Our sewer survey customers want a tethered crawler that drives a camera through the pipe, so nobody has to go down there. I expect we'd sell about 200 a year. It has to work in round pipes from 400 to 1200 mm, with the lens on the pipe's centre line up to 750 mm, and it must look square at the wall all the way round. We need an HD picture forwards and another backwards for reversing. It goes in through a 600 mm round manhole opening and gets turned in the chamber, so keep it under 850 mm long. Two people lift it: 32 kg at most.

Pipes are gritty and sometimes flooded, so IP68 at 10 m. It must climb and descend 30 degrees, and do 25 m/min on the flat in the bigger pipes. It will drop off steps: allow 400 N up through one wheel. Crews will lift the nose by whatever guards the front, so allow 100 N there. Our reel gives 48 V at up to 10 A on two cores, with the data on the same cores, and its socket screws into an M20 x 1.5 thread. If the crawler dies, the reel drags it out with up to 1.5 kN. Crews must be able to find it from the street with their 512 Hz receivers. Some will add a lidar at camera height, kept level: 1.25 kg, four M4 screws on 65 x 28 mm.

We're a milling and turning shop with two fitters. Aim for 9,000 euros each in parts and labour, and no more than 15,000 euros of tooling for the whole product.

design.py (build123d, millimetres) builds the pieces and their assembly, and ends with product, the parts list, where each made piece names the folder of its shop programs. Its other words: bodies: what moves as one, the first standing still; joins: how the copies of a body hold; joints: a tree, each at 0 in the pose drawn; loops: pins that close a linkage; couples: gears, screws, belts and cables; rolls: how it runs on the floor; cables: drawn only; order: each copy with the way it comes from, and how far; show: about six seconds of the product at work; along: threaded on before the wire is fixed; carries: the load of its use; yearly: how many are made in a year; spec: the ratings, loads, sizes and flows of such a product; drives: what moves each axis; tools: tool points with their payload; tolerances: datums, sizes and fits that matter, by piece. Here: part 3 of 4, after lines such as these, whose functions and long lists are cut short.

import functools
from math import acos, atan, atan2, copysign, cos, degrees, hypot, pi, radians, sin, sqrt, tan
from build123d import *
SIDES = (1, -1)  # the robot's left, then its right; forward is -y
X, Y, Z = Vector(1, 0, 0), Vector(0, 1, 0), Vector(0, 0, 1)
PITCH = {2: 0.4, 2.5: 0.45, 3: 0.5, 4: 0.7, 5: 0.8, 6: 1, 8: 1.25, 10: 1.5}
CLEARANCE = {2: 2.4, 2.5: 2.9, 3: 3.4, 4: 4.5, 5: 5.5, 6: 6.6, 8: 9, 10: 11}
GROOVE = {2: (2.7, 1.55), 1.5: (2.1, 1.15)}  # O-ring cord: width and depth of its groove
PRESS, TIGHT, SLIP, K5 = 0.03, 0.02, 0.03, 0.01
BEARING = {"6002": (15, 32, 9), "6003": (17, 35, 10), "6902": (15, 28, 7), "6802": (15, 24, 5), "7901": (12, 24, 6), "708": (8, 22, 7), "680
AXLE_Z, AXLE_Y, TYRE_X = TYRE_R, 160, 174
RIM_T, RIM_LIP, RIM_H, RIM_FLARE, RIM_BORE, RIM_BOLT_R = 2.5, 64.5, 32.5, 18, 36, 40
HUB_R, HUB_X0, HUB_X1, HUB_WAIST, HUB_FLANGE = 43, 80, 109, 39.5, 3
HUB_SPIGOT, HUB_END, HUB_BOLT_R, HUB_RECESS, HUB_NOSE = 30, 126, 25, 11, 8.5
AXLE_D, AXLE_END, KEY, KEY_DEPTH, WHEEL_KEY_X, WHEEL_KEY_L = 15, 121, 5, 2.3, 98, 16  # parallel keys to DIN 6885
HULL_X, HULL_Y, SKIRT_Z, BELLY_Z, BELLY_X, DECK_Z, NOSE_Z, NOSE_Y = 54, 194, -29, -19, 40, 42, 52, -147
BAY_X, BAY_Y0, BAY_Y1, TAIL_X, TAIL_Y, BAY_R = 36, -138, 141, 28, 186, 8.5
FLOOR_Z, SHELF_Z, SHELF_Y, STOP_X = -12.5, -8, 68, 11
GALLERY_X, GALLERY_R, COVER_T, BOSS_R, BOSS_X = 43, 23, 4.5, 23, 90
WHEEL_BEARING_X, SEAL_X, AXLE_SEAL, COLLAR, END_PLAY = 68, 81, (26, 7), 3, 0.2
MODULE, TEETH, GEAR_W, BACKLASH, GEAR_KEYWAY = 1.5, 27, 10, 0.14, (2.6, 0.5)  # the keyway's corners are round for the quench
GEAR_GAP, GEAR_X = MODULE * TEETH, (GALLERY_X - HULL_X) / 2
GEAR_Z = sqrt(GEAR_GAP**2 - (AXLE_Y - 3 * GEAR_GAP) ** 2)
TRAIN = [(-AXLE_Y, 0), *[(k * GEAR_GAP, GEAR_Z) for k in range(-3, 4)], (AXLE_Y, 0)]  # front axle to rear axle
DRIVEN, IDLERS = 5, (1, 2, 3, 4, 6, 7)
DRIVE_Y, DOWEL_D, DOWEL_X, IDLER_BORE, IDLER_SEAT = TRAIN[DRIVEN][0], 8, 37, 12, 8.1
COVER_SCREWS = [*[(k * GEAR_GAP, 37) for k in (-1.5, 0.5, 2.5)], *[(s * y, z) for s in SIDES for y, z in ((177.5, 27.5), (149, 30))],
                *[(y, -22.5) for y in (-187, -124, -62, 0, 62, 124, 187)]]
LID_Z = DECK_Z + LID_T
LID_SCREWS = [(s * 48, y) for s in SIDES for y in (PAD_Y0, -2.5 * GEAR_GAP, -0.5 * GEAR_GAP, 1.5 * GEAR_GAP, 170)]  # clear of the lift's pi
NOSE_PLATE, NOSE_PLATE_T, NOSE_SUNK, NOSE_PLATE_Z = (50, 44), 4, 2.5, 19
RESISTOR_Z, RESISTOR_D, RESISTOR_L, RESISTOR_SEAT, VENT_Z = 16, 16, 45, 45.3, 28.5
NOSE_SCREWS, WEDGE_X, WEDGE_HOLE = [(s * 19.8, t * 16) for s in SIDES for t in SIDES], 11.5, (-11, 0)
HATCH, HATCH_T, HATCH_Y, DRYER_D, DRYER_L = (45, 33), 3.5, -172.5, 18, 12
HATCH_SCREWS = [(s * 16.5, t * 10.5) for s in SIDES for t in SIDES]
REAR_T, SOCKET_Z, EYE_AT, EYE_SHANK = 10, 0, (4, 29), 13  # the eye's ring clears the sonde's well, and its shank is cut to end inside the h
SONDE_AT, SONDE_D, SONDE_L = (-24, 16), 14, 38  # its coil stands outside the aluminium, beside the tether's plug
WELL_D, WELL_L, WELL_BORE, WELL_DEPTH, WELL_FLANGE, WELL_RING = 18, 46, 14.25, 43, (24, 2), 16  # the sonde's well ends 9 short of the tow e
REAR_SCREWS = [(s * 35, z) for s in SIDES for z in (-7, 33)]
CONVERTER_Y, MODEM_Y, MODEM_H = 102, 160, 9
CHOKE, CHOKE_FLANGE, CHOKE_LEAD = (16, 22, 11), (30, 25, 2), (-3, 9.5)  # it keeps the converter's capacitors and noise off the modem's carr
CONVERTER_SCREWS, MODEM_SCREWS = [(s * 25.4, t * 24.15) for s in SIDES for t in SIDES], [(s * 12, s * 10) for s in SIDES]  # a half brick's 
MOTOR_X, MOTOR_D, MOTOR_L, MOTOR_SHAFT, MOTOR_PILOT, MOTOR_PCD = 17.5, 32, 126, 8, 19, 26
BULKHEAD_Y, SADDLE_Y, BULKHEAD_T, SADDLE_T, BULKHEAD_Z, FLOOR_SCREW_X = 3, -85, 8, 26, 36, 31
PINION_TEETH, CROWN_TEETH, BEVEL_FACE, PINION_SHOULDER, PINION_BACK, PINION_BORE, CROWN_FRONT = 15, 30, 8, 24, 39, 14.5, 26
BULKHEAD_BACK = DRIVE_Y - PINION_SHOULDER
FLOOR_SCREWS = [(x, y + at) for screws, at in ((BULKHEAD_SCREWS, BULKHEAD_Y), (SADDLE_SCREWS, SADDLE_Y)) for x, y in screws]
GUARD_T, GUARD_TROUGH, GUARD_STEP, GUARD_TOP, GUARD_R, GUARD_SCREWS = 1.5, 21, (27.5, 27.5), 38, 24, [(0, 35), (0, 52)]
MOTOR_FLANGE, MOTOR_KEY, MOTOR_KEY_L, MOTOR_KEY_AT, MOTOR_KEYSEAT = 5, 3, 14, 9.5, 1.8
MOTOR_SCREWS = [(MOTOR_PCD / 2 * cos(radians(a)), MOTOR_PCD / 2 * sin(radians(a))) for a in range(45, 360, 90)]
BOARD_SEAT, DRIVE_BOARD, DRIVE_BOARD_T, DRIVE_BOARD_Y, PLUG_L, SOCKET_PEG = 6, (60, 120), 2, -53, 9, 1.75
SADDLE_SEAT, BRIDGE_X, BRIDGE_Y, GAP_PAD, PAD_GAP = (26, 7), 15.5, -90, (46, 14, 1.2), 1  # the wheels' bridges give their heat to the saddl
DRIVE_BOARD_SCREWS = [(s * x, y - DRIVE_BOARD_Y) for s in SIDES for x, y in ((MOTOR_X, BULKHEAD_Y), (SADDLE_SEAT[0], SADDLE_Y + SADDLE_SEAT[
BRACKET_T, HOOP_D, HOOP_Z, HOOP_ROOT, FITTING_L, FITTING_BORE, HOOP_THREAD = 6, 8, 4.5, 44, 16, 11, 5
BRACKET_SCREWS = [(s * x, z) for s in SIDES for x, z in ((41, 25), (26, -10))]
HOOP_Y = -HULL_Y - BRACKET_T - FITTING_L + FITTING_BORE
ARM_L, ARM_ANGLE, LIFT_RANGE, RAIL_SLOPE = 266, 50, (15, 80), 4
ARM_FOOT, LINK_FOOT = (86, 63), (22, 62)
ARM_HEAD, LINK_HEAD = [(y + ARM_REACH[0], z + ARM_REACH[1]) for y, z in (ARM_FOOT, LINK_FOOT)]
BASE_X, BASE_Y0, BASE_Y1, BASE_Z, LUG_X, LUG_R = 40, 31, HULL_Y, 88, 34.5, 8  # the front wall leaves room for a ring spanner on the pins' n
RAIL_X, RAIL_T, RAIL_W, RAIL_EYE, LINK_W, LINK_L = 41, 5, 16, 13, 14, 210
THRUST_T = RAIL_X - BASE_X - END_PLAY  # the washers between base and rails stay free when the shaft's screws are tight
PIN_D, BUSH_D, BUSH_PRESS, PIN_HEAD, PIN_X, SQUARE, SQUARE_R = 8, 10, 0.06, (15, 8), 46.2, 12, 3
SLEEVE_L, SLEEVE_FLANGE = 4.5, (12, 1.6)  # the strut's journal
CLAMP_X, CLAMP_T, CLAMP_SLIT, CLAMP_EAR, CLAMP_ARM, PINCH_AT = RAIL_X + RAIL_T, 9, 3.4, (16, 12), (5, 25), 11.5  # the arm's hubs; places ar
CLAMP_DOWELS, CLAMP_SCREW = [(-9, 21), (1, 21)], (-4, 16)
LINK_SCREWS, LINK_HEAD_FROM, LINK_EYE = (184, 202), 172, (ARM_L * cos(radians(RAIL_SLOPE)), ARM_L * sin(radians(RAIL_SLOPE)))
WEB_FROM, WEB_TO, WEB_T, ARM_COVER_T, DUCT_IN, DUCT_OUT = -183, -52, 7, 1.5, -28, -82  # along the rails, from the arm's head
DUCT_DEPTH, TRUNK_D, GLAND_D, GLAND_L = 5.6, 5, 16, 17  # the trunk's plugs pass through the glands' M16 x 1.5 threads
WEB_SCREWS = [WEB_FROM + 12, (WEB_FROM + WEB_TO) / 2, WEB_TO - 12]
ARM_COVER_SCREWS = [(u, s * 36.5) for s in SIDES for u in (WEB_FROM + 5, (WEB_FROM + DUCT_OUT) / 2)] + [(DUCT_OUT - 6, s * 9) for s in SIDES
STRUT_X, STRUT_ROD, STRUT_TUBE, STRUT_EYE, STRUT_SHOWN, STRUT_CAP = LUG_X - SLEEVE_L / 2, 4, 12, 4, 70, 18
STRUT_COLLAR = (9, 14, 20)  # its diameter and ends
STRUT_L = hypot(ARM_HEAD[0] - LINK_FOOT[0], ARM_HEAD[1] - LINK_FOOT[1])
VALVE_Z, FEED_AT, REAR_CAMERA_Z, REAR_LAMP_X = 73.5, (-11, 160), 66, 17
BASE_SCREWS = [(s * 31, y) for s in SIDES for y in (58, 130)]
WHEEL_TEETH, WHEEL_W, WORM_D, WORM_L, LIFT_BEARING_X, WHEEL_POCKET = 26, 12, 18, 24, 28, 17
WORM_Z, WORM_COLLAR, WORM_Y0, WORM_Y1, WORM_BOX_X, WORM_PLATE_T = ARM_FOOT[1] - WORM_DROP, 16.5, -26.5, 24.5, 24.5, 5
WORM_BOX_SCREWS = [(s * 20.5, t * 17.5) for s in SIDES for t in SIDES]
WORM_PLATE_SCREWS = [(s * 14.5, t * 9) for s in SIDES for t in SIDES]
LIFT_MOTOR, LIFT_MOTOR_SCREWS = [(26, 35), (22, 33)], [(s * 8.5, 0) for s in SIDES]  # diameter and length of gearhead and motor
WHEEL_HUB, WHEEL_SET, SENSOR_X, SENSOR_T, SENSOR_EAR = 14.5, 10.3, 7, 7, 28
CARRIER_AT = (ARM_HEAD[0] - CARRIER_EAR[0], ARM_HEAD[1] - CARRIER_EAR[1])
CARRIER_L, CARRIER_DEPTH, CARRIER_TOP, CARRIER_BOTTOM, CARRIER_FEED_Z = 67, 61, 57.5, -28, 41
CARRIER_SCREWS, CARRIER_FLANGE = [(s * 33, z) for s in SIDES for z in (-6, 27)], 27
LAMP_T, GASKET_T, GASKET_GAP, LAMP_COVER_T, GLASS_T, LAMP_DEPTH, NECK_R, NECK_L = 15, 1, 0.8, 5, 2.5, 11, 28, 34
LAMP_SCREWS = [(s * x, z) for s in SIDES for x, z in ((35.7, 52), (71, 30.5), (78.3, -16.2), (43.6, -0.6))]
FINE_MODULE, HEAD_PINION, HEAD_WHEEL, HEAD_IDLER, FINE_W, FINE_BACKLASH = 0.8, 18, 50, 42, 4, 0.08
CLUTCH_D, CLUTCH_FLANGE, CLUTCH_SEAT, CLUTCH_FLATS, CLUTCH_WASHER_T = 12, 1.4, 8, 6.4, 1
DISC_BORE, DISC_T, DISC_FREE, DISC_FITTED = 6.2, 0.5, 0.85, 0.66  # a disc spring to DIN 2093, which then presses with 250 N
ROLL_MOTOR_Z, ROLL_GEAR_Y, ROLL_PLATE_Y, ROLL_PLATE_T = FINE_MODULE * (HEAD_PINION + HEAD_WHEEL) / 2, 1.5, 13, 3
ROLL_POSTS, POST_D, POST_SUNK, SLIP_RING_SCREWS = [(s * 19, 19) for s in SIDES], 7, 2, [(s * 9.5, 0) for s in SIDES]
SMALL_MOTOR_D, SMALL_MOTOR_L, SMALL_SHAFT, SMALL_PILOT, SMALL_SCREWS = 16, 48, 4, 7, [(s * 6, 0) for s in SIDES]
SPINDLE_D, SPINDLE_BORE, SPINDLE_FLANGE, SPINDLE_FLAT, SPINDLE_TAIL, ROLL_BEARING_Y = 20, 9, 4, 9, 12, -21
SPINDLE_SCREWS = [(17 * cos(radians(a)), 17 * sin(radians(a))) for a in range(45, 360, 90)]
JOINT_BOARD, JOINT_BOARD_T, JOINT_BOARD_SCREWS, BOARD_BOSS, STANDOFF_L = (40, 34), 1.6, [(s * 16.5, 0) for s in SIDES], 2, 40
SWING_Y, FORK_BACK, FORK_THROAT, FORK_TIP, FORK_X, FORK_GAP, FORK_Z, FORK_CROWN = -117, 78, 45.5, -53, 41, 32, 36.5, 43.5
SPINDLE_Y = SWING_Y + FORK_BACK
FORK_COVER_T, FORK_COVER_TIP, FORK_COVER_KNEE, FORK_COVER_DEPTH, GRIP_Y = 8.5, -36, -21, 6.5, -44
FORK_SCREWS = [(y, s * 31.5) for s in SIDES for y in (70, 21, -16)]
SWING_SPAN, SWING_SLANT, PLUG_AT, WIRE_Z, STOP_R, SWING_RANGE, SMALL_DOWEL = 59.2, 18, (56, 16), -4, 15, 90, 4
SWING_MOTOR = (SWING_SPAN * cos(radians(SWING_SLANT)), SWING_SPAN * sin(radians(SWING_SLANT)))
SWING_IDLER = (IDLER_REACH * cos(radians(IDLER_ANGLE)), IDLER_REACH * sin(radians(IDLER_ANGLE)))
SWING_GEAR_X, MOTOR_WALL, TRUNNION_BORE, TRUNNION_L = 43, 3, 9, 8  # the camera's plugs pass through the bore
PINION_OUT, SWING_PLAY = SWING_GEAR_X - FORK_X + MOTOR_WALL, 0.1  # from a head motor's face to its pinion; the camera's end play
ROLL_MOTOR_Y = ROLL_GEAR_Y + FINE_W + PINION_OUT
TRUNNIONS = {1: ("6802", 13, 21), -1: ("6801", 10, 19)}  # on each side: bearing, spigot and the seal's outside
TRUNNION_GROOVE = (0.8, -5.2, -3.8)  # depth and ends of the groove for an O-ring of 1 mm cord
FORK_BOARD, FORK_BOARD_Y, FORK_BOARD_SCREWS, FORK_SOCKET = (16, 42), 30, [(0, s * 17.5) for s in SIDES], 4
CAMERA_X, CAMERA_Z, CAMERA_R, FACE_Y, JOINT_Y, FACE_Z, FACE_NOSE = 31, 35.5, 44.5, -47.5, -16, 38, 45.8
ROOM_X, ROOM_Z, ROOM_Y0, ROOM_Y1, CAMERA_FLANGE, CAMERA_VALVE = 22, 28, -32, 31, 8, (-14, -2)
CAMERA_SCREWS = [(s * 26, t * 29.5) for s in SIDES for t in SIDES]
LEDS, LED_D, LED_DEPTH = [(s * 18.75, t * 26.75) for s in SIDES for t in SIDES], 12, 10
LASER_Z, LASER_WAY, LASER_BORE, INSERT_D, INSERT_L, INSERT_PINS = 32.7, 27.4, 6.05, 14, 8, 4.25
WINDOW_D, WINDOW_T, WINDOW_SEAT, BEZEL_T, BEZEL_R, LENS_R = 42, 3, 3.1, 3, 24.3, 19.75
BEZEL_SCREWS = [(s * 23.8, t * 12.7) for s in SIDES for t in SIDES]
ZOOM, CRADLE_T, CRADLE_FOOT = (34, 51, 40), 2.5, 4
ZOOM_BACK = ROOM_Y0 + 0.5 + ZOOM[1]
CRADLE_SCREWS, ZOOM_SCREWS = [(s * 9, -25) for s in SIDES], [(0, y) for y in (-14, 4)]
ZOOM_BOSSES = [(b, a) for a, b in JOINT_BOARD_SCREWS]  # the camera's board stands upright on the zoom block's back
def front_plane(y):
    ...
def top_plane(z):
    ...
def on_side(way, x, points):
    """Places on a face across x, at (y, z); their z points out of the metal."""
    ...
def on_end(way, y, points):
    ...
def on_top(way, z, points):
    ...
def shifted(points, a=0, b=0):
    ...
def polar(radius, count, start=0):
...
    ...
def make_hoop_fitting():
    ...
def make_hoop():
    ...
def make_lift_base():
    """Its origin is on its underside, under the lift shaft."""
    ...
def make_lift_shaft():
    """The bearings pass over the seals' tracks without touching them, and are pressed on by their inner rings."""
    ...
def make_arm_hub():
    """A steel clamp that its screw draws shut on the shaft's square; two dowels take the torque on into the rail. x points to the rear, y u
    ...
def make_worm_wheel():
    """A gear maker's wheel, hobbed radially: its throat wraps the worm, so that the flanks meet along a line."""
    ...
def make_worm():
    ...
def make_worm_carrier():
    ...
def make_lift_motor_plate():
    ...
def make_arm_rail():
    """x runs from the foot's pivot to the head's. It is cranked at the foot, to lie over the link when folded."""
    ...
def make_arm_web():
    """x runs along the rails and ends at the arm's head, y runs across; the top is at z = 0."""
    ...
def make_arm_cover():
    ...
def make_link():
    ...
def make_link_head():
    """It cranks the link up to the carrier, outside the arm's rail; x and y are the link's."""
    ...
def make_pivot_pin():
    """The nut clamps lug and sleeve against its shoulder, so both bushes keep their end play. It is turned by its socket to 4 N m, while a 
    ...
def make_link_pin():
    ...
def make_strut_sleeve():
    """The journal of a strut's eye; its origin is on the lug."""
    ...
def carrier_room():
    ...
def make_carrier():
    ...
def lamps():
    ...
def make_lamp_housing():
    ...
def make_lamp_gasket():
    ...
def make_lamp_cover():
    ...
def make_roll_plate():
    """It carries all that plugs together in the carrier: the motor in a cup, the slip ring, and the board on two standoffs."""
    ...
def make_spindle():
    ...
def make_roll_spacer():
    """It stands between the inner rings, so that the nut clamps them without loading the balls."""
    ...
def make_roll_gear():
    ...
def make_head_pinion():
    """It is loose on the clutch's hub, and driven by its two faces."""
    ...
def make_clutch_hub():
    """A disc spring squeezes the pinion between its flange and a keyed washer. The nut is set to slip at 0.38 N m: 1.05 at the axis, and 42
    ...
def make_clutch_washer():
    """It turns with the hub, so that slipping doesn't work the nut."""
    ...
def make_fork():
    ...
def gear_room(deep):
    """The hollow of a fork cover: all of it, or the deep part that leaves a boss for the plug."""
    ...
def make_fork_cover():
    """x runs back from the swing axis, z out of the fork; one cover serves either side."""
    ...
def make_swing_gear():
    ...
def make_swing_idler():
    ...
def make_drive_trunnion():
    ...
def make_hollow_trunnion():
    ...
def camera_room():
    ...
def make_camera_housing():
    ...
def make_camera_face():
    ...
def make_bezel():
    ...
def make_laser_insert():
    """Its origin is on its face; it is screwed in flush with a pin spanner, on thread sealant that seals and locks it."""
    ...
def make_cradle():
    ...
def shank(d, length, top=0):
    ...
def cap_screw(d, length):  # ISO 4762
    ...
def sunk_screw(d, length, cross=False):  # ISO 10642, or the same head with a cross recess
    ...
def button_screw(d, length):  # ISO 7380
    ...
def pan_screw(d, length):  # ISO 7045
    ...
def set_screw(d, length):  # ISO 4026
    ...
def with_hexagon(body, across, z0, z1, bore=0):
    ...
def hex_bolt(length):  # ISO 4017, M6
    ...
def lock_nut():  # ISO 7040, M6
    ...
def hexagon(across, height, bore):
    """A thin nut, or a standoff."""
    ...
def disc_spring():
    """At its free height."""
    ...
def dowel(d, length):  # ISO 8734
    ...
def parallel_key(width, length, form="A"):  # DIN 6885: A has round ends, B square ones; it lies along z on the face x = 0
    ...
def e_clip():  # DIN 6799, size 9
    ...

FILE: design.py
def bearing(name):
    """Outer and inner ring."""
    bore, outside, width = BEARING[name]
    between = bore + 0.32 * (outside - bore)
    return tube(between + 0.2, outside, 0, width, 0.3), tube(bore, between, 0, width, 0.3)


def lip_seal(bore, outside, width):
    """One lip keeps the water out, the other the gas in."""
    r, s = bore / 2, (outside + 0.15) / 2  # the press allowance of DIN 3760
    half = [(r - 0.1, 0.2 * width), (r + 0.8, 0), (r + 1.3, 0), (r + 1.3, width / 2 - 0.5), (s - 1, width / 2 - 0.5), (s - 1, 0), (s, 0)]
    return turned(*half, *[(a, width - b) for a, b in half[::-1]], (r + 0.3, width / 2))


def o_ring(bore, cord):
    with BuildPart() as ring:
        Torus((bore + cord) / 2, cord / 2)
    return ring.part


def flanged_bush():
    """Its flange is sold 0.1 under 1 mm, which is the pivot's end play."""
    return turned((PIN_D / 2 + 0.05, 0.1), (7.5, 0.1), (7.5, 1), ((BUSH_D + BUSH_PRESS) / 2, 1), ((BUSH_D + BUSH_PRESS) / 2, 1 + RAIL_T), (PIN_D / 2 + 0.05, 1 + RAIL_T))

def gearmotor(steps, pilot, shaft, screws, thread, depth):
    """The case: its face is z = 0; steps are (diameter, length) from there backward."""
    profile, z = [(shaft / 2 + 1.1, -6), (shaft / 2 + 1.1, -2.9), (shaft / 2 + 0.1, -2.9), (shaft / 2 + 0.1, pilot[1]), (pilot[0] / 2, pilot[1]), (pilot[0] / 2, 0)], 0
    for d, length in steps:
        profile += [(d / 2, z), (d / 2, z - length)]
        z -= length
    with BuildPart() as case:
        add(turned(*profile, (0, z), (0, -6)))
        holes(on_top(1, 0, screws), thread, depth)
    return case.part


def output(d, length):
    return turned((0, -5.9), (d / 2 + 1, -5.9), (d / 2 + 1, -3), (d / 2, -3), (d / 2, length), (0, length))


def motor_shaft(d, length, flat, tang=False):
    """The output, with a flat or a tang across x."""
    with BuildPart() as shaft:
        add(output(d, length))
        with BuildSketch(top_plane(length)):
            add([rounded_box(*sorted((s * flat, s * d)), -d, d, 0) for s in (SIDES if tang else (1,))])
        extrude(amount=-5.3 if tang else 4 - length, mode=Mode.SUBTRACT)
    return shaft.part


def keyed_shaft():
    with BuildPart() as shaft:
        add(output(MOTOR_SHAFT - K5, MOTOR_KEY_AT + MOTOR_KEY_L / 2))
        add(keyseat(MOTOR_KEY_AT, MOTOR_KEY_L + MOTOR_KEY, MOTOR_KEY, MOTOR_SHAFT, MOTOR_KEYSEAT), mode=Mode.SUBTRACT)
    return shaft.part


def strut_parts():
    """Rod and tube of a gas strut along x, from the rod's eye."""
    piston, end = STRUT_SHOWN + 45, STRUT_L - STRUT_CAP
    strokes = [hypot(ARM_FOOT[0] - LINK_FOOT[0] - ARM_L * cos(radians(a)), ARM_FOOT[1] - LINK_FOOT[1] + ARM_L * sin(radians(a))) - STRUT_L for a in LIFT_RANGE]
    parts, (collar, low, high) = [], STRUT_COLLAR
    for at, way, body in ((0, 1, turned((0, low), (collar / 2, low, 1.5), (collar / 2, high, 1.5), (STRUT_ROD / 2, high), (STRUT_ROD / 2, piston), (4, piston), (4, piston + 5), (0, piston + 5))),
                          (STRUT_L, -1, turned((STRUT_ROD / 2 + 0.05, STRUT_SHOWN), (STRUT_TUBE / 2, STRUT_SHOWN, 1.5), (STRUT_TUBE / 2, end, 2), (0, end), (0, piston + 5.2 - strokes[0]), (4.05, piston + 5.2 - strokes[0]),
                                               (4.05, piston - 0.2 - strokes[1]), (STRUT_ROD / 2 + 0.05, piston - 0.2 - strokes[1])))):
        with BuildPart() as part:
            with BuildSketch():
                with Locations((at, 0)):
                    Circle(6.6)
                    with Locations((way * 10, 0)):
                        Rectangle(18, 6.5)
                    Circle(BUSH_D / 2, mode=Mode.SUBTRACT)
            extrude(amount=STRUT_EYE / 2, both=True)
            with Locations(*on_side(1, 0, [(0, 0)])):
                add(body)
        parts.append(part.part)
    return parts


def module(length, width, height, screws):
    with BuildPart() as box:
        with BuildSketch():
            RectangleRounded(length, width, 3)
        extrude(amount=height)
        with BuildSketch(top_plane(height)):  # terminal strips
            with GridLocations(0, width - 6, 1, 2):
                Rectangle(16, 6)
        extrude(amount=5)
        holes(on_top(1, height, screws), CLEARANCE[3], height)
    return box.part


def line_choke():
    """A potted case, whose flange lies under the modem's screws."""
    with BuildPart() as choke:
        for length, width, height in (CHOKE_FLANGE, CHOKE):
            with BuildSketch():
                RectangleRounded(length, width, 2)
            extrude(amount=height)
        holes(on_top(1, CHOKE_FLANGE[2], MODEM_SCREWS), CLEARANCE[3], CHOKE_FLANGE[2])
    return choke.part


def eye_bolt():  # DIN 580, M10
    with BuildPart() as eye:
        add(turned(*shank(10, EYE_SHANK), (12.5, 0), (12.5, 2.5), (8.75, 7.5), (0, 7.5)))
        with Locations(Location((0, 0, 22.5), (90, 0, 0))):
            Torus(17.5, 5)
    return eye.part


def potentiometer():
    """Case with its ear, and rotor with a keyway."""
    with BuildPart() as case:
        add(tube(22.1, 32, 0, SENSOR_T))
        with BuildSketch():
            add(rounded_box(14, SENSOR_EAR + 4, -1, 1, 0))
        extrude(amount=SENSOR_T)
        holes(on_end(1, 1, [(SENSOR_EAR, SENSOR_T / 2)]), CLEARANCE[3], 2)
    with BuildPart() as rotor:
        add(tube(AXLE_D + 0.05, 22, 0, SENSOR_T))
        with BuildSketch():
            add(keyway(AXLE_D, KEY + 0.05, KEY_DEPTH))
        extrude(amount=SENSOR_T, mode=Mode.SUBTRACT)
    return case.part, rotor.part


def slip_ring():
    """Stator and rotor; the origin is on the stator's flange."""
    with BuildPart() as stator:
        add(turned((3.05, -ROLL_PLATE_T), (6.25, -ROLL_PLATE_T), (6.25, 0), (12, 0), (12, 2), (6.25, 2), (6.25, 18), (0, 18), (0, 10), (4.05, 10), (4.05, 6.9), (3.05, 6.9)))
        holes(on_top(1, 2, SLIP_RING_SCREWS), CLEARANCE[2], 2)
    return stator.part, turned((0, -11), (3, -11), (3, 7), (4, 7), (4, 9.9), (0, 9.9))


def shaft_nut():  # DIN 981, KM 4
    with BuildPart() as nut:
        add(tube(SPINDLE_D, 32, 0, 6, 0.5))
        with BuildSketch():
            with PolarLocations(16, 4):
                Rectangle(4, 4)
        extrude(amount=6, mode=Mode.SUBTRACT)
    return nut.part


def zoom_module():
    width, length, height = ZOOM
    front = FACE_Y + WINDOW_T + 1
    with BuildPart() as zoom:
        with BuildSketch(front_plane(ROOM_Y0 + 0.5)):
            RectangleRounded(width, height, 2)
        extrude(amount=-length)
        with Locations(*on_end(1, front, [(0, 0)])):
            add(turned((0, 1), (5, 1.6), (9, 3), (9, 2), (11, 2), (11.5, 1), (13, 1), (13.5, 0), (16.5, 0), (16.5, ROOM_Y0 + 0.5 - front), (0, ROOM_Y0 + 0.5 - front)))
        holes(on_top(-1, -height / 2, ZOOM_SCREWS), 2, 4)
        with Locations(*on_end(1, ZOOM_BACK, ZOOM_BOSSES)):
            add(tube(0, 5.5, 0, BOARD_BOSS))
        holes(on_end(1, ZOOM_BACK + BOARD_BOSS, ZOOM_BOSSES), 2.5, 5)
    return zoom.part


def deck_valve():
    """A hexagon on its body, and another on its domed cap."""
    body = turned((0, -8), (8, -8), (8, 11), (10.3, 11), (10.3, 29, 4), (4, 29), (4, 19), (0, 19))
    return with_hexagon(with_hexagon(body, 22, 0, 6), 21, 11, 22)


def slotted_plug():
    with BuildPart() as plug:
        add(turned(*shank(10, 5), (8, 0), (8, 1.2), (7.6, 1.7), (0, 1.7)))
        with BuildSketch(top_plane(1.7)):
            Rectangle(17, 1.4)
        extrude(amount=-1, mode=Mode.SUBTRACT)
    return plug.part


def cable_gland():
    """Its body turns freely on the cable until the cap is tightened."""
    bore, r = TRUNK_D / 2 + 0.1, GLAND_D / 2
    return with_hexagon(turned((bore, -6), (r, -6), (r, GLAND_L - 4), (r - 3, GLAND_L), (bore, GLAND_L)), 18, 0, 3, 2 * bore)


def lamp_module(d, height):
    """An LED on its metal core, in a dark reflector."""
    return turned((0, 0), (d / 2, 0), (d / 2, height), (d / 2 - 0.7, height), (d / 5, height * 0.45), (d / 7, height * 0.45), (0, height * 0.6))


# ---------------------------------------------------------------- where things stand

FLIP = Rot(180, 0, 0)
HULL = Pos(0, 0, AXLE_Z)
CARRIER = HULL * Pos(0, *CARRIER_AT)
HEAD = CARRIER * Pos(0, SWING_Y, 0)
BASE = HULL * Pos(0, ARM_FOOT[0], LID_Z)
WORM = HULL * Pos(0, ARM_FOOT[0], WORM_Z)


def across(side, x, point, angle=0, frame=HULL):
    """A place on an axis across the robot: z points out of that side, x stands at angle from the rear, upward."""
    return frame * Plane((side * x, *point), x_dir=(0, cos(radians(angle)), sin(radians(angle))), z_dir=(side, 0, 0)).location


def lengthwise(frame, x, y, z, angle=0):
    """A place on an axis along the robot: z points to the rear, x stands at angle from the left, upward."""
    return frame * Plane((x, y, z), x_dir=(cos(radians(angle)), 0, sin(radians(angle))), z_dir=Y).location


def within(frame, places):
    return [frame * place for place in places]


def tooth_angles():
    """Of each gear in a gallery."""
    angles = {DRIVEN: 0}
    for k in [*range(DRIVEN + 1, len(TRAIN)), *range(DRIVEN - 1, -1, -1)]:
        near = k - 1 if k > DRIVEN else k + 1
        angles[k] = meshing(angles[near], TEETH, TEETH, TRAIN[near], TRAIN[k]) % (360 / TEETH)
    return angles


TOOTH = tooth_angles()
WHEELS = [across(s, 0, TRAIN[k], TOOTH[k]) for s in SIDES for k in (0, len(TRAIN) - 1)]  # left front, left rear, right front, right rear
TYRES = [across(s, TYRE_X, TRAIN[k], angle) for s in SIDES for k, angle in ((0, 171), (-1, 180))]
SHAFTS = [across(s, 0, TRAIN[DRIVEN]) for s in SIDES]
IDLER_AXES = [across(s, 0, TRAIN[k], TOOTH[k]) for s in SIDES for k in IDLERS]
MOTOR_Y = BULKHEAD_Y - BULKHEAD_T / 2
MOTOR_SHAFTS = [lengthwise(HULL, s * MOTOR_X, MOTOR_Y, GEAR_Z, 90 + 90 * s) for s in SIDES]
ARM_TURN = 180 - ARM_ANGLE
RAIL_TURN = ARM_TURN + RAIL_SLOPE
STRUT_TURN = degrees(atan2(ARM_HEAD[1] - LINK_FOOT[1], ARM_HEAD[0] - LINK_FOOT[0]))
WEB = across(-1, 0, ARM_HEAD, RAIL_TURN) * Pos(0, RAIL_W / 2 - ARM_COVER_T, 0) * Rot(-90, 0, 0)
CLAMPS = [across(1, s * (CLAMP_X + CLAMP_T / 2), ARM_FOOT) for s in SIDES]
LINKS = [across(-1, RAIL_X if s < 0 else -RAIL_X - RAIL_T, LINK_FOOT, RAIL_TURN) for s in SIDES]
WORM_TURN = 90 - (270 - ARM_TURN) * WHEEL_TEETH % 360
WORM_PLATE = lengthwise(WORM, 0, WORM_Y1, 0)
ROLL_MOTOR = lengthwise(CARRIER, 0, ROLL_MOTOR_Y, ROLL_MOTOR_Z) * FLIP
ROLL_TURN = meshing(0, HEAD_WHEEL, HEAD_PINION, (0, 0), (0, ROLL_MOTOR_Z))
IDLER_TURN = meshing(180, HEAD_WHEEL, HEAD_IDLER, (0, 0), SWING_IDLER)
SWING_TURN = meshing(IDLER_TURN, HEAD_IDLER, HEAD_PINION, SWING_IDLER, SWING_MOTOR)
PINIONS = [lengthwise(CARRIER, 0, ROLL_GEAR_Y + FINE_W, ROLL_MOTOR_Z, ROLL_TURN) * FLIP, across(-1, SWING_GEAR_X, SWING_MOTOR, SWING_TURN, HEAD)]
HEAD_MOTORS = [ROLL_MOTOR, across(-1, FORK_X - MOTOR_WALL, SWING_MOTOR, 0, HEAD)]
FORK_COVERS = [across(s, FORK_X, (0, 0), 0, HEAD) for s in SIDES]
JOINT_BOARDS = [CARRIER * on_end(-1, ROLL_PLATE_Y + ROLL_PLATE_T + STANDOFF_L + JOINT_BOARD_T, [(0, 0)])[0], lengthwise(HEAD, 0, ZOOM_BACK + BOARD_BOSS, 0, 90)]
DRIVE_BOARD_AT = HULL * Pos(0, DRIVE_BOARD_Y, BULKHEAD_Z)
FORK_BOARD_AT = across(1, FORK_X, (FORK_BOARD_Y, 0), 0, HEAD)
NOSE = HULL * Pos(0, NOSE_SUNK - HULL_Y, NOSE_PLATE_Z)
HATCH_AT = HULL * Pos(0, HATCH_Y, NOSE_Z - HATCH_T)
BRACKET = HULL * on_end(-1, -HULL_Y, [(0, 0)])[0]
REAR = HULL * on_end(-1, HULL_Y + REAR_T, [(0, 0)])[0]
WELL = HULL * on_end(1, HULL_Y, [SONDE_AT])[0]
LAMP_COVER = CARRIER * on_end(-1, -LAMP_T, [(0, 0)])[0]
FACE = HEAD * on_end(-1, FACE_Y, [(0, 0)])[0]


def up(z):
    return Pos(0, 0, z)


if __name__ == "__main__":
    axle_outer, axle_inner = bearing("6002")
    wheel_outer, wheel_inner = bearing("6003")
    shaft_outer, shaft_inner = bearing("6902")
    lift_outer, lift_inner = bearing("6802")
    thrust_outer, thrust_inner = bearing("708")
    worm_outer, worm_inner = bearing("7901")
    roll_outer, roll_inner = bearing("6804")
    swing_outer, swing_inner = bearing("6801")
    strut_rod, strut_tube = strut_parts()
    sensor_case, sensor_rotor = potentiometer()
    ring_stator, ring_rotor = slip_ring()
    axle, axle_gear, idler_gear, drive_shaft = make_axle(), make_axle_gear(), make_idler_gear(), make_drive_shaft()
    crown_gear, bevel_pinion = make_crown_gear(), make_bevel_pinion()
    hub, inner_tyre, adapter, rim, tyre = make_hub(), make_inner_tyre(), make_adapter(), make_rim(), make_tyre()
    fitting, rail, link, link_head, pivot_pin, link_pin = make_hoop_fitting(), make_arm_rail(), make_link(), make_link_head(), make_pivot_pin(), make_link_pin()
    lamp_gasket, joint_board, head_pinion, fork_cover, laser_insert = make_lamp_gasket(), make_joint_board(), make_head_pinion(), make_fork_cover(), make_laser_insert()
    arm_hub, strut_sleeve, clutch_hub, clutch_washer = make_arm_hub(), make_strut_sleeve(), make_clutch_hub(), make_clutch_washer()
    drive_motor = gearmotor([(MOTOR_D, 40), (MOTOR_D - 1, 1), (MOTOR_D, 72), (MOTOR_D - 4, MOTOR_L - 113)], (MOTOR_PILOT - SLIP, 2), MOTOR_SHAFT, MOTOR_SCREWS, 3, 6)  # gearhead, motor, encoder
    head_motor = gearmotor([(SMALL_MOTOR_D, 28), (SMALL_MOTOR_D - 1, SMALL_MOTOR_L - 28)], (SMALL_PILOT, 1), SMALL_SHAFT, SMALL_SCREWS, 2, 4)  # gearhead; motor with its encoder built in
    screw = {(d, length): cap_screw(d, length) for d, lengths in ((2.5, (5, 8)), (3, (6, 8, 10, 14, 16, 18, 25)), (4, (35,)), (5, (12, 14, 16, 20)), (6, (80,)), (8, (16,))) for length in lengths}
    cross_m4, sunk_m3, pan_m2, nut = sunk_screw(4, 10, True), sunk_screw(3, 10), pan_screw(2, 5), lock_nut()
    key_5x10, key_5x16, bush, gallery_cord, fork_cord = parallel_key(KEY, GEAR_W, "B"), parallel_key(KEY, WHEEL_KEY_L), flanged_bush(), seal_cord(gallery(), 2), seal_cord(gear_room(False), 1.5)
    key_seat = Pos(AXLE_D / 2 - 3, 0, 0)
    in_groove = {cord: up(-depth / 2) for cord, (_, depth) in GROOVE.items()}
    pivots = [(s, point) for point in (LINK_FOOT, ARM_HEAD) for s in SIDES]

    assembly = Compound(children=[
        HULL * make_hull(),  # Hull-1
        HULL * Pos(HULL_X, 0, 0) * make_left_gear_cover(),  # Left gear cover-1
        HULL * Pos(-HULL_X, 0, 0) * make_right_gear_cover(),  # Right gear cover-1
        *[across(1, s * HULL_X + GROOVE[2][1] * (s > 0), (0, 0)) * gallery_cord for s in SIDES],  # Gallery O ring
        *[HULL * at * screw[5, 12] for s in SIDES for at in on_side(s, s * (HULL_X + COVER_T), COVER_SCREWS)],  # Cover screw
        HULL * up(DECK_Z) * make_lid(),  # Lid-1
        HULL * up(DECK_Z) * seal_cord(bay(), 2),  # Lid O ring-1
        *[HULL * at * screw[5, 14] for at in on_top(1, LID_Z, LID_SCREWS)],  # Lid screw
        NOSE * make_nose_plate(),  # Nose plate-1
        NOSE * Rot(90, 0, 0) * in_groove[2] * o_ring(28, 2),  # Nose O ring-1
        *[NOSE * at * cross_m4 for at in on_end(-1, -NOSE_PLATE_T, NOSE_SCREWS)],  # Nose screw
        HULL * on_end(-1, NOSE_SUNK - HULL_Y, [(0, RESISTOR_Z)])[0] * tube(0, RESISTOR_D - 0.06, -RESISTOR_SEAT, RESISTOR_L - RESISTOR_SEAT),  # Brake resistor-1
        HATCH_AT * make_hatch(),  # Hatch-1
        HATCH_AT * in_groove[2] * o_ring(22, 2),  # Hatch O ring-1
        *[HATCH_AT * at * cross_m4 for at in on_top(1, HATCH_T, HATCH_SCREWS)],  # Hatch screw
        HATCH_AT * tube(0, DRYER_D - 0.1, -DRYER_L, -0.05),  # Desiccant-1
        REAR * make_rear_plate(),  # Rear plate-1
        HULL * on_end(1, HULL_Y, [(0, SOCKET_Z)])[0] * in_groove[2] * o_ring(26, 2),  # Rear O ring-1
        *[REAR * at * screw[5, 20] for at in on_top(-1, 0, REAR_SCREWS)],  # Rear screw
        REAR * on_top(-1, 0, [(0, SOCKET_Z)])[0] * with_hexagon(turned((0, -14), (10, -14), (10, 0), (11.5, 0), (11.5, 22), (9, 22), (9, 12), (0, 12)), 24, 0, 5),  # Tether socket-1
        REAR * on_top(-1, 0, [EYE_AT])[0] * eye_bolt(),  # Tow eye-1
        WELL * in_groove[2] * o_ring(WELL_RING, 2),  # Sonde O ring-1
        WELL * make_sonde_well(),  # Sonde well-1
        WELL * up(WELL_DEPTH) * tube(0, SONDE_D, -SONDE_L, 0),  # Sonde-1
        HULL * Pos(0, CONVERTER_Y, SHELF_Z) * module(61, 58, 13, CONVERTER_SCREWS),  # Converter-1
        *[HULL * at * screw[3, 18] for at in on_top(1, SHELF_Z + 13, shifted(CONVERTER_SCREWS, b=CONVERTER_Y))],  # Converter screw
        HULL * Pos(0, MODEM_Y, SHELF_Z) * module(46, 38, MODEM_H, MODEM_SCREWS),  # Modem-1
        HULL * Pos(0, MODEM_Y, SHELF_Z + MODEM_H) * line_choke(),  # Line choke-1
        *[HULL * at * screw[3, 16] for at in on_top(1, SHELF_Z + MODEM_H + CHOKE_FLANGE[2], shifted(MODEM_SCREWS, b=MODEM_Y))],  # Modem screw
        DRIVE_BOARD_AT * make_drive_board(),  # Drive board-1
        *[DRIVE_BOARD_AT * at * screw[3, 6] for at in on_top(1, DRIVE_BOARD_T, DRIVE_BOARD_SCREWS)],  # Drive board screw

        HULL * Pos(0, BULKHEAD_Y, GEAR_Z) * make_bulkhead(),  # Bulkhead-1
        HULL * Pos(0, SADDLE_Y, GEAR_Z) * make_saddle(),  # Saddle-1
        *[HULL * at * screw[5, 14] for at in on_top(-1, BELLY_Z, FLOOR_SCREWS)],  # Floor screw
        HULL * Pos(0, BRIDGE_Y, BULKHEAD_Z - PAD_GAP / 2) * Box(*GAP_PAD),  # Gap pad-1
        HULL * make_bevel_guard(),  # Bevel guard-1
        *[HULL * at * screw[3, 8] for at in on_top(1, SHELF_Z + 3, GUARD_SCREWS)],  # Guard screw
        *[lengthwise(HULL, s * MOTOR_X, MOTOR_Y, GEAR_Z) * drive_motor for s in SIDES],  # Drive motor
        *[at * keyed_shaft() for at in MOTOR_SHAFTS],  # Drive motor shaft
        *[HULL * at * screw[3, 10] for s in SIDES for at in on_end(1, MOTOR_Y + MOTOR_FLANGE, shifted(MOTOR_SCREWS, s * MOTOR_X, GEAR_Z))],  # Drive motor screw
        *[at * Pos(MOTOR_SHAFT / 2 - MOTOR_KEYSEAT, 0, MOTOR_KEY_AT) * parallel_key(MOTOR_KEY, MOTOR_KEY_L, "B") for at in MOTOR_SHAFTS],  # Pinion key
        *[at * up(DRIVE_Y - MOTOR_Y) * FLIP * bevel_pinion for at in MOTOR_SHAFTS],  # Bevel pinion
        *[at * up(BULKHEAD_BACK - MOTOR_Y - BEARING["6002"][2]) * axle_outer for at in MOTOR_SHAFTS],  # Pinion bearing outer
        *[at * up(BULKHEAD_BACK - MOTOR_Y - BEARING["6002"][2]) * axle_inner for at in MOTOR_SHAFTS],  # Pinion bearing inner
        *[at * up(MOTOR_X) * crown_gear for at in SHAFTS],  # Crown gear
        *[at * up(CROWN_FRONT - 1.1) * Rot(0, 0, -90 * s) * e_clip() for at, s in zip(SHAFTS, SIDES)],  # Crown clip
        *[at * up(HULL_X) * drive_shaft for at in SHAFTS],  # Drive shaft
        *[at * up(x) * shaft_outer for x in (BAY_X, HULL_X + COLLAR) for at in SHAFTS],  # Shaft bearing outer
        *[at * up(x) * shaft_inner for x in (BAY_X, HULL_X + COLLAR) for at in SHAFTS],  # Shaft bearing inner
        *[at * up(HULL_X + GEAR_X) * axle_gear for at in WHEELS + SHAFTS],  # Axle gear
        *[at * up(HULL_X + GEAR_X) * key_seat * key_5x10 for at in WHEELS + SHAFTS],  # Gear key
        *[at * up(HULL_X + GEAR_X) * idler_gear for at in IDLER_AXES],  # Idler gear
        *[at * up(HULL_X + GEAR_X) * tube(DOWEL_D + SLIP, IDLER_BORE + TIGHT, -GEAR_W / 2, GEAR_W / 2, 0.3) for at in IDLER_AXES],  # Idler bearing
        *[at * up(DOWEL_X) * dowel(DOWEL_D, 20) for at in IDLER_AXES],  # Idler pin

        *[at * up(HULL_X) * axle for at in WHEELS],  # Axle
        *[at * up(GALLERY_X - BEARING["6002"][2]) * axle_outer for at in WHEELS],  # Axle bearing outer
        *[at * up(GALLERY_X - BEARING["6002"][2]) * axle_inner for at in WHEELS],  # Axle bearing inner
        *[at * up(WHEEL_BEARING_X) * wheel_outer for at in WHEELS],  # Wheel bearing outer
        *[at * up(WHEEL_BEARING_X) * wheel_inner for at in WHEELS],  # Wheel bearing inner
        *[at * up(SEAL_X) * lip_seal(AXLE_D, *AXLE_SEAL) for at in WHEELS],  # Axle seal
        *[at * up(WHEEL_KEY_X) * key_seat * key_5x16 for at in WHEELS],  # Wheel key
        *[at * up(HUB_X0) * hub for at in WHEELS],  # Hub
        *[at * up(HUB_X0) * inner_tyre for at in WHEELS],  # Inner tyre
        *[at * up(HUB_END) * screw[8, 16] for at in WHEELS],  # Hub screw
        *[at * up(HUB_X1) * adapter for at in WHEELS],  # Adapter
        *[at * up(TYRE_X) * FLIP * rim for at in WHEELS],  # Inner rim
        *[at * up(TYRE_X) * rim for at in WHEELS],  # Outer rim
        *[at * tyre for at in TYRES],  # Tyre
        *[at * Pos(*p, TYRE_X + RIM_T) * screw[6, 80] for at in WHEELS for p in polar(HUB_BOLT_R, 4, 45)],  # Wheel bolt
        *[at * Pos(*p, TYRE_X + RIM_T) * hex_bolt(14) for at in WHEELS for p in polar(RIM_BOLT_R, 4)],  # Rim bolt
        *[at * Pos(*p, TYRE_X - RIM_T) * FLIP * nut for at in WHEELS for p in polar(RIM_BOLT_R, 4)],  # Rim nut

        BRACKET * make_hoop_bracket(),  # Hoop bracket-1
        *[BRACKET * at * screw[5, 14] for at in on_top(1, BRACKET_T, BRACKET_SCREWS)],  # Bracket screw
        *[BRACKET * Pos(s * HOOP_ROOT, HOOP_Z, BRACKET_T) * fitting for s in SIDES],  # Hoop fitting
        *[BRACKET * Pos(s * HOOP_ROOT, HOOP_Z) * FLIP * sunk_screw(5, 16) for s in SIDES],  # Fitting screw
        HULL * Pos(0, HOOP_Y, HOOP_Z) * make_hoop(),  # Hoop-1

        BASE * make_lift_base(),  # Lift base-1
        HULL * up(LID_Z) * seal_cord(base_footprint(), 2),  # Base O ring-1
        *[HULL * at * screw[5, 16] for at in on_top(-1, DECK_Z, BASE_SCREWS)],  # Base screw
        HULL * on_end(-1, BASE_Y0, [(0, VALVE_Z)])[0] * deck_valve(),  # Deck valve-1
        HULL * on_end(1, BASE_Y1, [(0, REAR_CAMERA_Z)])[0] * turned((0, -26), (6.5, -26), (6.5, -9), (8, -9), (8, 0), (9.5, 0), (9.5, 4), (5, 4), (5, 3), (0, 3)),  # Rear camera-1
        *[HULL * at * turned((0, -12), (4.2, -12), (4.2, -9), (5, -9), (5, 0), (6.5, 0), (6.5, 3), (4, 3), (0, 4)) for at in on_end(1, BASE_Y1, [(s * REAR_LAMP_X, REAR_CAMERA_Z) for s in SIDES])],  # Rear lamp

        *[at * cable_gland() for at in (HULL * Pos(*FEED_AT, BASE_Z), CARRIER * on_end(1, CARRIER_L, [(0, CARRIER_FEED_Z)])[0])],  # Feed through
        across(-1, 0, ARM_FOOT, ARM_TURN) * make_lift_shaft(),  # Lift shaft-1
        across(-1, 0, ARM_FOOT, ARM_TURN) * key_seat * parallel_key(KEY, 28),  # Lift key-1
        across(-1, 0, ARM_FOOT, ARM_TURN) * make_worm_wheel(),  # Worm wheel-1
        across(-1, 0, ARM_FOOT, ARM_TURN) * on_side(-1, -AXLE_D / 2 - 6, [(0, WHEEL_SET)])[0] * set_screw(4, 6),  # Wheel set screw-1
        across(1, SENSOR_X, ARM_FOOT) * sensor_case,  # Lift sensor-1
        across(1, SENSOR_X, ARM_FOOT, ARM_TURN) * sensor_rotor,  # Lift sensor rotor-1
        HULL * on_top(-1, ARM_FOOT[1] - 1, [(SENSOR_X + SENSOR_T / 2, ARM_FOOT[0] + SENSOR_EAR)])[0] * screw[3, 8],  # Sensor screw-1
        *[across(s, LIFT_BEARING_X, ARM_FOOT) * lift_outer for s in SIDES],  # Lift bearing outer
        *[across(s, LIFT_BEARING_X, ARM_FOOT) * lift_inner for s in SIDES],  # Lift bearing inner
        *[across(s, BASE_X - 5.5, ARM_FOOT) * lip_seal(AXLE_D, 24, 5) for s in SIDES],  # Lift seal
        WORM * make_worm_carrier(),  # Worm carrier-1
        *[WORM * at * screw[4, 35] for at in on_top(-1, -15, WORM_BOX_SCREWS)],  # Worm carrier screw
        lengthwise(WORM, 0, 0, 0, WORM_TURN) * make_worm(),  # Worm-1
        lengthwise(WORM, 0, -WORM_COLLAR - BEARING["708"][2], 0) * thrust_outer,  # Thrust bearing outer-1
        lengthwise(WORM, 0, -WORM_COLLAR - BEARING["708"][2], 0) * thrust_inner,  # Thrust bearing inner-1
        lengthwise(WORM, 0, WORM_COLLAR, 0) * worm_outer,  # Worm bearing outer-1
        lengthwise(WORM, 0, WORM_COLLAR, 0) * worm_inner,  # Worm bearing inner-1
        WORM_PLATE * make_lift_motor_plate(),  # Lift motor plate-1
        *[WORM_PLATE * at * screw[3, 10] for at in on_top(1, WORM_PLATE_T, WORM_PLATE_SCREWS)],  # Motor plate screw
        WORM_PLATE * up(WORM_PLATE_T) * FLIP * gearmotor(LIFT_MOTOR, (10, 2), MOTOR_SHAFT, LIFT_MOTOR_SCREWS, 2.5, 6),  # Lift motor-1
        lengthwise(WORM, 0, WORM_Y1 + WORM_PLATE_T, 0, WORM_TURN) * FLIP * motor_shaft(MOTOR_SHAFT, 11.8, 2, True),  # Lift motor shaft-1
        *[WORM_PLATE * at * screw[2.5, 8] for at in on_top(-1, 1.5, LIFT_MOTOR_SCREWS)],  # Lift motor screw

        *[across(s, BASE_X, ARM_FOOT) * tube(AXLE_D + 0.1, 26, 0, THRUST_T) for s in SIDES],  # Thrust washer
        *[across(-1, -s * (RAIL_X + RAIL_T / 2), ARM_FOOT, ARM_TURN) * rail for s in SIDES],  # Arm rail
        *[at * arm_hub for at in CLAMPS],  # Arm hub
        *[across(s, RAIL_X + 0.3, point) * dowel(SMALL_DOWEL, 12) for s in SIDES for point in shifted(CLAMP_DOWELS, *ARM_FOOT)],  # Arm hub dowel
        *[across(s, RAIL_X, point) * FLIP * sunk_m3 for s in SIDES for point in shifted([CLAMP_SCREW], *ARM_FOOT)],  # Arm hub screw
        *[at * on_end(1, CLAMP_EAR[1], [(PINCH_AT, 0)])[0] * screw[5, 20] for at in CLAMPS],  # Pinch screw
        *[across(s, CLAMP_X + CLAMP_T, ARM_FOOT) * tube(6.4, 18, 0, 1.6) for s in SIDES],  # Shaft washer
        *[across(s, CLAMP_X + CLAMP_T + 1.6, ARM_FOOT) * button_screw(6, 12) for s in SIDES],  # Shaft screw
        WEB * make_arm_web(),  # Arm web-1
        *[WEB * at * sunk_m3 for s in SIDES for at in on_end(s, s * (RAIL_X + RAIL_T), [(u, -WEB_T / 2) for u in WEB_SCREWS])],  # Web screw
        *[WEB * at * tube(TRUNK_D, TRUNK_D + 1.2, 3, 13) for at in on_side(1, WEB_FROM, [(DUCT_IN, -DUCT_DEPTH / 2)]) + on_side(-1, DUCT_OUT, [(0, -DUCT_DEPTH / 2)])],  # Arm grommet
        WEB * make_arm_cover(),  # Arm cover-1
        *[WEB * at * button_screw(3, 6) for at in on_top(1, ARM_COVER_T, ARM_COVER_SCREWS)],  # Arm cover screw
        *[at * link for at in LINKS],  # Link
        *[at * up(-s * RAIL_T) * link_head for at, s in zip(LINKS, SIDES)],  # Link head
        *[across(s, RAIL_X + 2 * RAIL_T, LINK_FOOT, RAIL_TURN) * Pos(u, 0) * button_screw(4, 10) for s in SIDES for u in LINK_SCREWS],  # Link screw
        *[across(s, x, point) * bush for x, point in ((BASE_X, LINK_FOOT), (BASE_X, ARM_HEAD), (BASE_X + RAIL_T, LINK_HEAD)) for s in SIDES],  # Pivot bush
        *[across(s, PIN_X, point) * pivot_pin for s, point in pivots],  # Pivot pin
        *[across(s, LUG_X, point) * FLIP * strut_sleeve for s, point in pivots],  # Strut sleeve
        *[across(s, LUG_X - SLEEVE_L - SLEEVE_FLANGE[1], point) * FLIP * nut for s, point in pivots],  # Pin nut
        *[across(s, PIN_X + RAIL_T, LINK_HEAD) * link_pin for s in SIDES],  # Link pin
        *[across(s, STRUT_X, LINK_FOOT, STRUT_TURN) * strut_rod for s in SIDES],  # Strut rod
        *[across(s, STRUT_X, LINK_FOOT, STRUT_TURN) * strut_tube for s in SIDES],  # Strut tube
        *[across(s, STRUT_X, point) * tube(PIN_D + 0.1, BUSH_D + BUSH_PRESS, -STRUT_EYE / 2, STRUT_EYE / 2) for s, point in pivots],  # Strut bush

        CARRIER * make_carrier(),  # Carrier-1
        CARRIER * Rot(90, 0, 0) * seal_cord(carrier_room(), 1.5),  # Carrier O ring-1
        CARRIER * make_lamp_housing(),  # Lamp housing-1
        *[CARRIER * at * screw[4, 35] for at in on_end(1, CARRIER_FLANGE, CARRIER_SCREWS)],  # Carrier screw
        *[LAMP_COVER * up(-GASKET_GAP / 2) * Rot(0, turn, 0) * up(-GASKET_T / 2) * lamp_gasket for turn in (0, 180)],  # Lamp gasket
        LAMP_COVER * make_lamp_cover(),  # Lamp cover-1
        *[LAMP_COVER * at * sunk_screw(4, 12, True) for at in on_top(1, LAMP_COVER_T, LAMP_SCREWS)],  # Lamp screw
        *[LAMP_COVER * Pos(x, z) * tube(0, d + 2, 0, GLASS_T) for x, z, d in lamps()[:2]],  # Big lamp glass
        *[LAMP_COVER * Pos(x, z) * tube(0, d + 2, 0, GLASS_T) for x, z, d in lamps()[2:]],  # Small lamp glass
        *[LAMP_COVER * Pos(x, z, -LAMP_DEPTH) * lamp_module(d - 2, LAMP_DEPTH - 2) for x, z, d in lamps()[:2]],  # Big lamp
        *[LAMP_COVER * Pos(x, z, -LAMP_DEPTH) * lamp_module(d - 2, LAMP_DEPTH - 2) for x, z, d in lamps()[2:]],  # Small lamp
        *[at * joint_board for at in JOINT_BOARDS],  # Joint board
        *[at * Pos(*p) * side * screw[2.5, 5] for at, side in zip(JOINT_BOARDS, (FLIP, up(JOINT_BOARD_T))) for p in JOINT_BOARD_SCREWS],  # Joint board screw
        *[CARRIER * at * hexagon(5, STANDOFF_L, 2.5) for at in on_end(1, ROLL_PLATE_Y + ROLL_PLATE_T, JOINT_BOARD_SCREWS)],  # Standoff
        *[CARRIER * at * sunk_screw(2.5, 8, True) for at in on_end(-1, ROLL_PLATE_Y, JOINT_BOARD_SCREWS)],  # Standoff screw
        *[lengthwise(CARRIER, 0, y - BEARING["6804"][2], 0) * roll_outer for y in (ROLL_BEARING_Y, 0)],  # Roll bearing outer
        *[lengthwise(CARRIER, 0, y - BEARING["6804"][2], 0) * roll_inner for y in (ROLL_BEARING_Y, 0)],  # Roll bearing inner
        lengthwise(CARRIER, 0, ROLL_BEARING_Y, 0) * make_roll_spacer(),  # Roll spacer-1
        lengthwise(CARRIER, 0, 0.5 - NECK_L, 0) * lip_seal(SPINDLE_D + 2, 32, 5),  # Roll seal-1
        CARRIER * make_roll_plate(),  # Roll plate-1
        *[CARRIER * at * screw[3, 25] for at in on_end(1, ROLL_PLATE_Y + ROLL_PLATE_T, ROLL_POSTS)],  # Roll plate screw
        lengthwise(CARRIER, 0, ROLL_PLATE_Y + ROLL_PLATE_T, 0) * ring_stator,  # Slip ring stator-1
        lengthwise(CARRIER, 0, ROLL_PLATE_Y + ROLL_PLATE_T, 0) * ring_rotor,  # Slip ring rotor-1
        lengthwise(CARRIER, 0, SPINDLE_TAIL, 0) * tube(5.8, SPINDLE_BORE + 0.2, -7, -0.5),  # Slip ring sleeve-1
        *[CARRIER * at * pan_m2 for at in on_end(1, ROLL_PLATE_Y + ROLL_PLATE_T + 2, SLIP_RING_SCREWS)],  # Slip ring screw
        *[at * head_motor for at in HEAD_MOTORS],  # Head motor
        *[at * up(-PINION_OUT) * motor_shaft(SMALL_SHAFT, 13.5, 1.5) for at in PINIONS],  # Head motor shaft
        *[at * Pos(*p, MOTOR_WALL) * sunk_screw(2, 6, True) for at in HEAD_MOTORS for p in SMALL_SCREWS],  # Head motor screw
        *[at * clutch_hub for at in PINIONS],  # Clutch hub
        *[at * on_side(1, 3.5, [(0, FINE_W / 2)])[0] * set_screw(2, 2) for at in PINIONS],  # Pinion set screw
        *[at * head_pinion for at in PINIONS],  # Head pinion
        *[at * up(FINE_W) * clutch_washer for at in PINIONS],  # Clutch washer
        *[at * up(FINE_W + CLUTCH_WASHER_T) * disc_spring() for at in PINIONS],  # Clutch spring
        *[at * up(FINE_W + CLUTCH_WASHER_T + DISC_FITTED) * hexagon(10, 3, 6) for at in PINIONS],  # Clutch nut

        lengthwise(CARRIER, 0, SPINDLE_Y, 0) * make_spindle(),  # Spindle-1
        lengthwise(CARRIER, 0, SPINDLE_Y, 0) * in_groove[1.5] * o_ring(21, 1.5),  # Spindle O ring-1
        *[CARRIER * at * sunk_m3 for at in on_end(1, SPINDLE_Y + SPINDLE_FLANGE, SPINDLE_SCREWS)],  # Spindle screw
        lengthwise(CARRIER, 0, ROLL_GEAR_Y, 0) * make_roll_gear(),  # Roll gear-1
        lengthwise(CARRIER, 0, ROLL_GEAR_Y + FINE_W, 0) * shaft_nut(),  # Spindle nut-1
        HEAD * make_fork(),  # Fork-1
        *[at * fork_cover for at in FORK_COVERS],  # Fork cover
        *[at * up(GROOVE[1.5][1]) * fork_cord for at in FORK_COVERS],  # Fork O ring
        *[at * Pos(*p, 4) * screw[3, 10] for at in FORK_COVERS for p in FORK_SCREWS],  # Fork cover screw
        *[at * Pos(*PLUG_AT, FORK_COVER_T - 1.5) * slotted_plug() for at in FORK_COVERS],  # Purge plug
        FORK_COVERS[0] * up(-BEARING["6802"][2]) * lift_outer,  # Cheek bearing outer-1
        FORK_COVERS[0] * up(-BEARING["6802"][2]) * lift_inner,  # Cheek bearing inner-1
        FORK_COVERS[0] * up(-BEARING["6802"][2] - 3) * lip_seal(BEARING["6802"][0], TRUNNIONS[1][2], 2.9),  # Cheek seal-1
        FORK_COVERS[1] * up(-BEARING["6801"][2]) * swing_outer,  # Swing bearing outer-1
        FORK_COVERS[1] * up(-BEARING["6801"][2]) * swing_inner,  # Swing bearing inner-1
        FORK_COVERS[1] * up(-BEARING["6801"][2] - 3) * lip_seal(BEARING["6801"][0], TRUNNIONS[-1][2], 2.9),  # Swing seal-1
        FORK_BOARD_AT * make_fork_board(),  # Fork board-1
        *[FORK_BOARD_AT * at * pan_m2 for at in on_top(1, JOINT_BOARD_T, FORK_BOARD_SCREWS)],  # Fork board screw
        across(-1, SWING_GEAR_X, SWING_IDLER, IDLER_TURN, HEAD) * make_swing_idler(),  # Swing idler-1
        across(-1, FORK_X - 5.8, SWING_IDLER, 0, HEAD) * dowel(SMALL_DOWEL, 12),  # Swing idler pin-1

        across(-1, SWING_GEAR_X, (0, 0), 180, HEAD) * make_swing_gear(),  # Swing gear-1
        across(-1, SWING_GEAR_X + FINE_W - 8, (-STOP_R, 0), 0, HEAD) * dowel(SMALL_DOWEL, 8),  # Stop pin-1
        across(-1, CAMERA_X, (0, 0), 0, HEAD) * make_drive_trunnion(),  # Drive trunnion-1
        across(1, CAMERA_X, (0, 0), 0, HEAD) * make_hollow_trunnion(),  # Hollow trunnion-1
        across(1, CAMERA_X, (0, 0), 0, HEAD) * tube(6, TRUNNION_BORE + 0.2, -TRUNNION_L, FORK_X - CAMERA_X + 1.5),  # Trunnion sleeve-1
        across(1, CAMERA_X + sum(TRUNNION_GROOVE[1:]) / 2, (0, 0), 0, HEAD) * o_ring(11.2, 1),  # Cheek O ring-1
        across(-1, CAMERA_X + sum(TRUNNION_GROOVE[1:]) / 2, (0, 0), 0, HEAD) * o_ring(8.2, 1),  # Trunnion O ring-1
        HEAD * make_camera_housing(),  # Camera housing-1
        HEAD * on_end(-1, JOINT_Y, [(0, 0)])[0] * seal_cord(camera_room(), 1.5),  # Camera O ring-1
        *[HEAD * at * screw[3, 14] for at in on_end(1, JOINT_Y + CAMERA_FLANGE, CAMERA_SCREWS)],  # Camera screw
        HEAD * on_top(-1, -CAMERA_Z, [CAMERA_VALVE])[0] * with_hexagon(turned(*shank(10, 6), (0, 0)), 16, 0, 6.5),  # Camera valve-1
        HEAD * on_top(-1, -CAMERA_Z, [CAMERA_VALVE])[0] * tube(0, 14, 6.5, 7.7),  # Camera valve cap-1
        HEAD * make_camera_face(),  # Camera face-1
        FACE * up(-(WINDOW_T + WINDOW_SEAT) / 2) * in_groove[1.5] * o_ring(37.5, 1.5),  # Window O ring-1
        FACE * tube(0, WINDOW_D, -WINDOW_T, 0),  # Window-1
        FACE * tube(28, 33.4, -WINDOW_T - 0.3, -WINDOW_T),  # Demister-1
        FACE * make_bezel(),  # Bezel-1
        *[FACE * at * sunk_screw(2.5, 8, True) for at in on_top(1, BEZEL_T, BEZEL_SCREWS)],  # Bezel screw
        *[FACE * Pos(*p, -LED_DEPTH) * lamp_module(LED_D - 2, LED_DEPTH - 2.5) for p in LEDS],  # Camera LED
        *[FACE * Pos(*p) * tube(0, LED_D, -2, 0) for p in LEDS],  # LED glass
        *[FACE * Pos(0, s * LASER_Z) * Rot(0, 0, s * 12) * laser_insert for s in SIDES],  # Laser insert
        *[FACE * Pos(0, s * LASER_Z) * turned((0, -11), (3, -11), (3, -3), (1.95, -3), (1.95, -0.6), (0, -0.6)) for s in SIDES],  # Laser
        HEAD * make_cradle(),  # Cradle-1
        *[HEAD * at * screw[2.5, 8] for at in on_end(1, ROOM_Y0 + CRADLE_FOOT, CRADLE_SCREWS)],  # Cradle screw
        HEAD * zoom_module(),  # Zoom module-1
        *[HEAD * at * pan_m2 for at in on_top(-1, -ZOOM[2] / 2 - CRADLE_T, ZOOM_SCREWS)],  # Zoom screw
    ])


# ---------------------------------------------------------------- the product

def copies(name, *numbers):
    return [f"{name}-{k}" for k in numbers]


def run(name, last, first=1):
    return copies(name, *range(first, last + 1))


def spot(frame, *point):
    return [round(v, 3) for v in (frame * Pos(*point)).position]


def way(frame, *direction):
    return [round(v, 4) for v in (frame * Pos(*direction)).position - frame.position]


def made(name, material, finish, folder=None):
    return {name: {"folder": folder or name.lower().replace(" ", "_"), "material": material, "finish": finish}}


def bought(names, what, material, finish=None, grams=None, threads=None):
    entry = {"bought": what, "material": material, "finish": finish or material}
    entry.update({key: value for key, value in (("grams", grams), ("threads", threads)) if value})
    return {name: entry for name in names.split(", ")}


def male(d, length, pitch=None, start=0):
    return [{"male": True, "d": d, "pitch": pitch or PITCH[d], "from": [0, 0, -start], "to": [0, 0, -length]}]


def female(d, depth, points, pitch=None, z=0):
    return [{"male": False, "d": d, "pitch": pitch or PITCH[d], "from": [x, y, z], "to": [x, y, z - depth]} for x, y in points]


def put(names, direction=None, travel=None, **more):
    step = {"put": names.split(", ") if isinstance(names, str) else names, **more}
    return {**step, "from": list(direction), "travel": travel} if direction is not None else step


def group(name, *steps):
    return {"group": name, "steps": list(steps)}


ALUMINIUM, STAINLESS, SCREW_STEEL, RUBBER, GEAR_STEEL = "aluminium 6061-T6", "stainless steel 303", "stainless steel 316", "rubber NBR", "alloy steel 42CrMo4"
BLACK, SILVER, BRIGHT = "black anodised", "anodised aluminium", "stainless steel"
PIECES = {}
for name in ("Hull", "Left gear cover", "Right gear cover", "Lid", "Nose plate", "Hatch", "Lift base", "Arm rail", "Arm web", "Link", "Link head", "Carrier", "Lamp housing", "Lamp cover"):
    PIECES |= made(name, ALUMINIUM, BLACK)
for name in ("Fork", "Fork cover", "Camera housing", "Camera face", "Bezel", "Adapter"):
    PIECES |= made(name, ALUMINIUM, SILVER)
for name in ("Bulkhead", "Saddle", "Worm carrier", "Lift motor plate", "Roll plate", "Cradle"):
    PIECES |= made(name, ALUMINIUM, "aluminium")
for name in ("Hub", "Lift shaft", "Pivot pin", "Link pin", "Spindle", "Roll spacer", "Drive trunnion", "Hollow trunnion", "Laser insert", "Strut sleeve", "Clutch hub", "Sonde well"):
    PIECES |= made(name, STAINLESS, BRIGHT)
for name in ("Axle gear", "Idler gear", "Drive shaft", "Worm"):
    PIECES |= made(name, GEAR_STEEL, "steel")
for name in ("Roll gear", "Swing gear", "Head pinion"):
    PIECES |= made(name, "brass C360", "brass")
for name in ("Rear plate", "Hoop bracket", "Hoop fitting", "Clutch washer"):
    PIECES |= made(name, "stainless steel 304", BRIGHT)
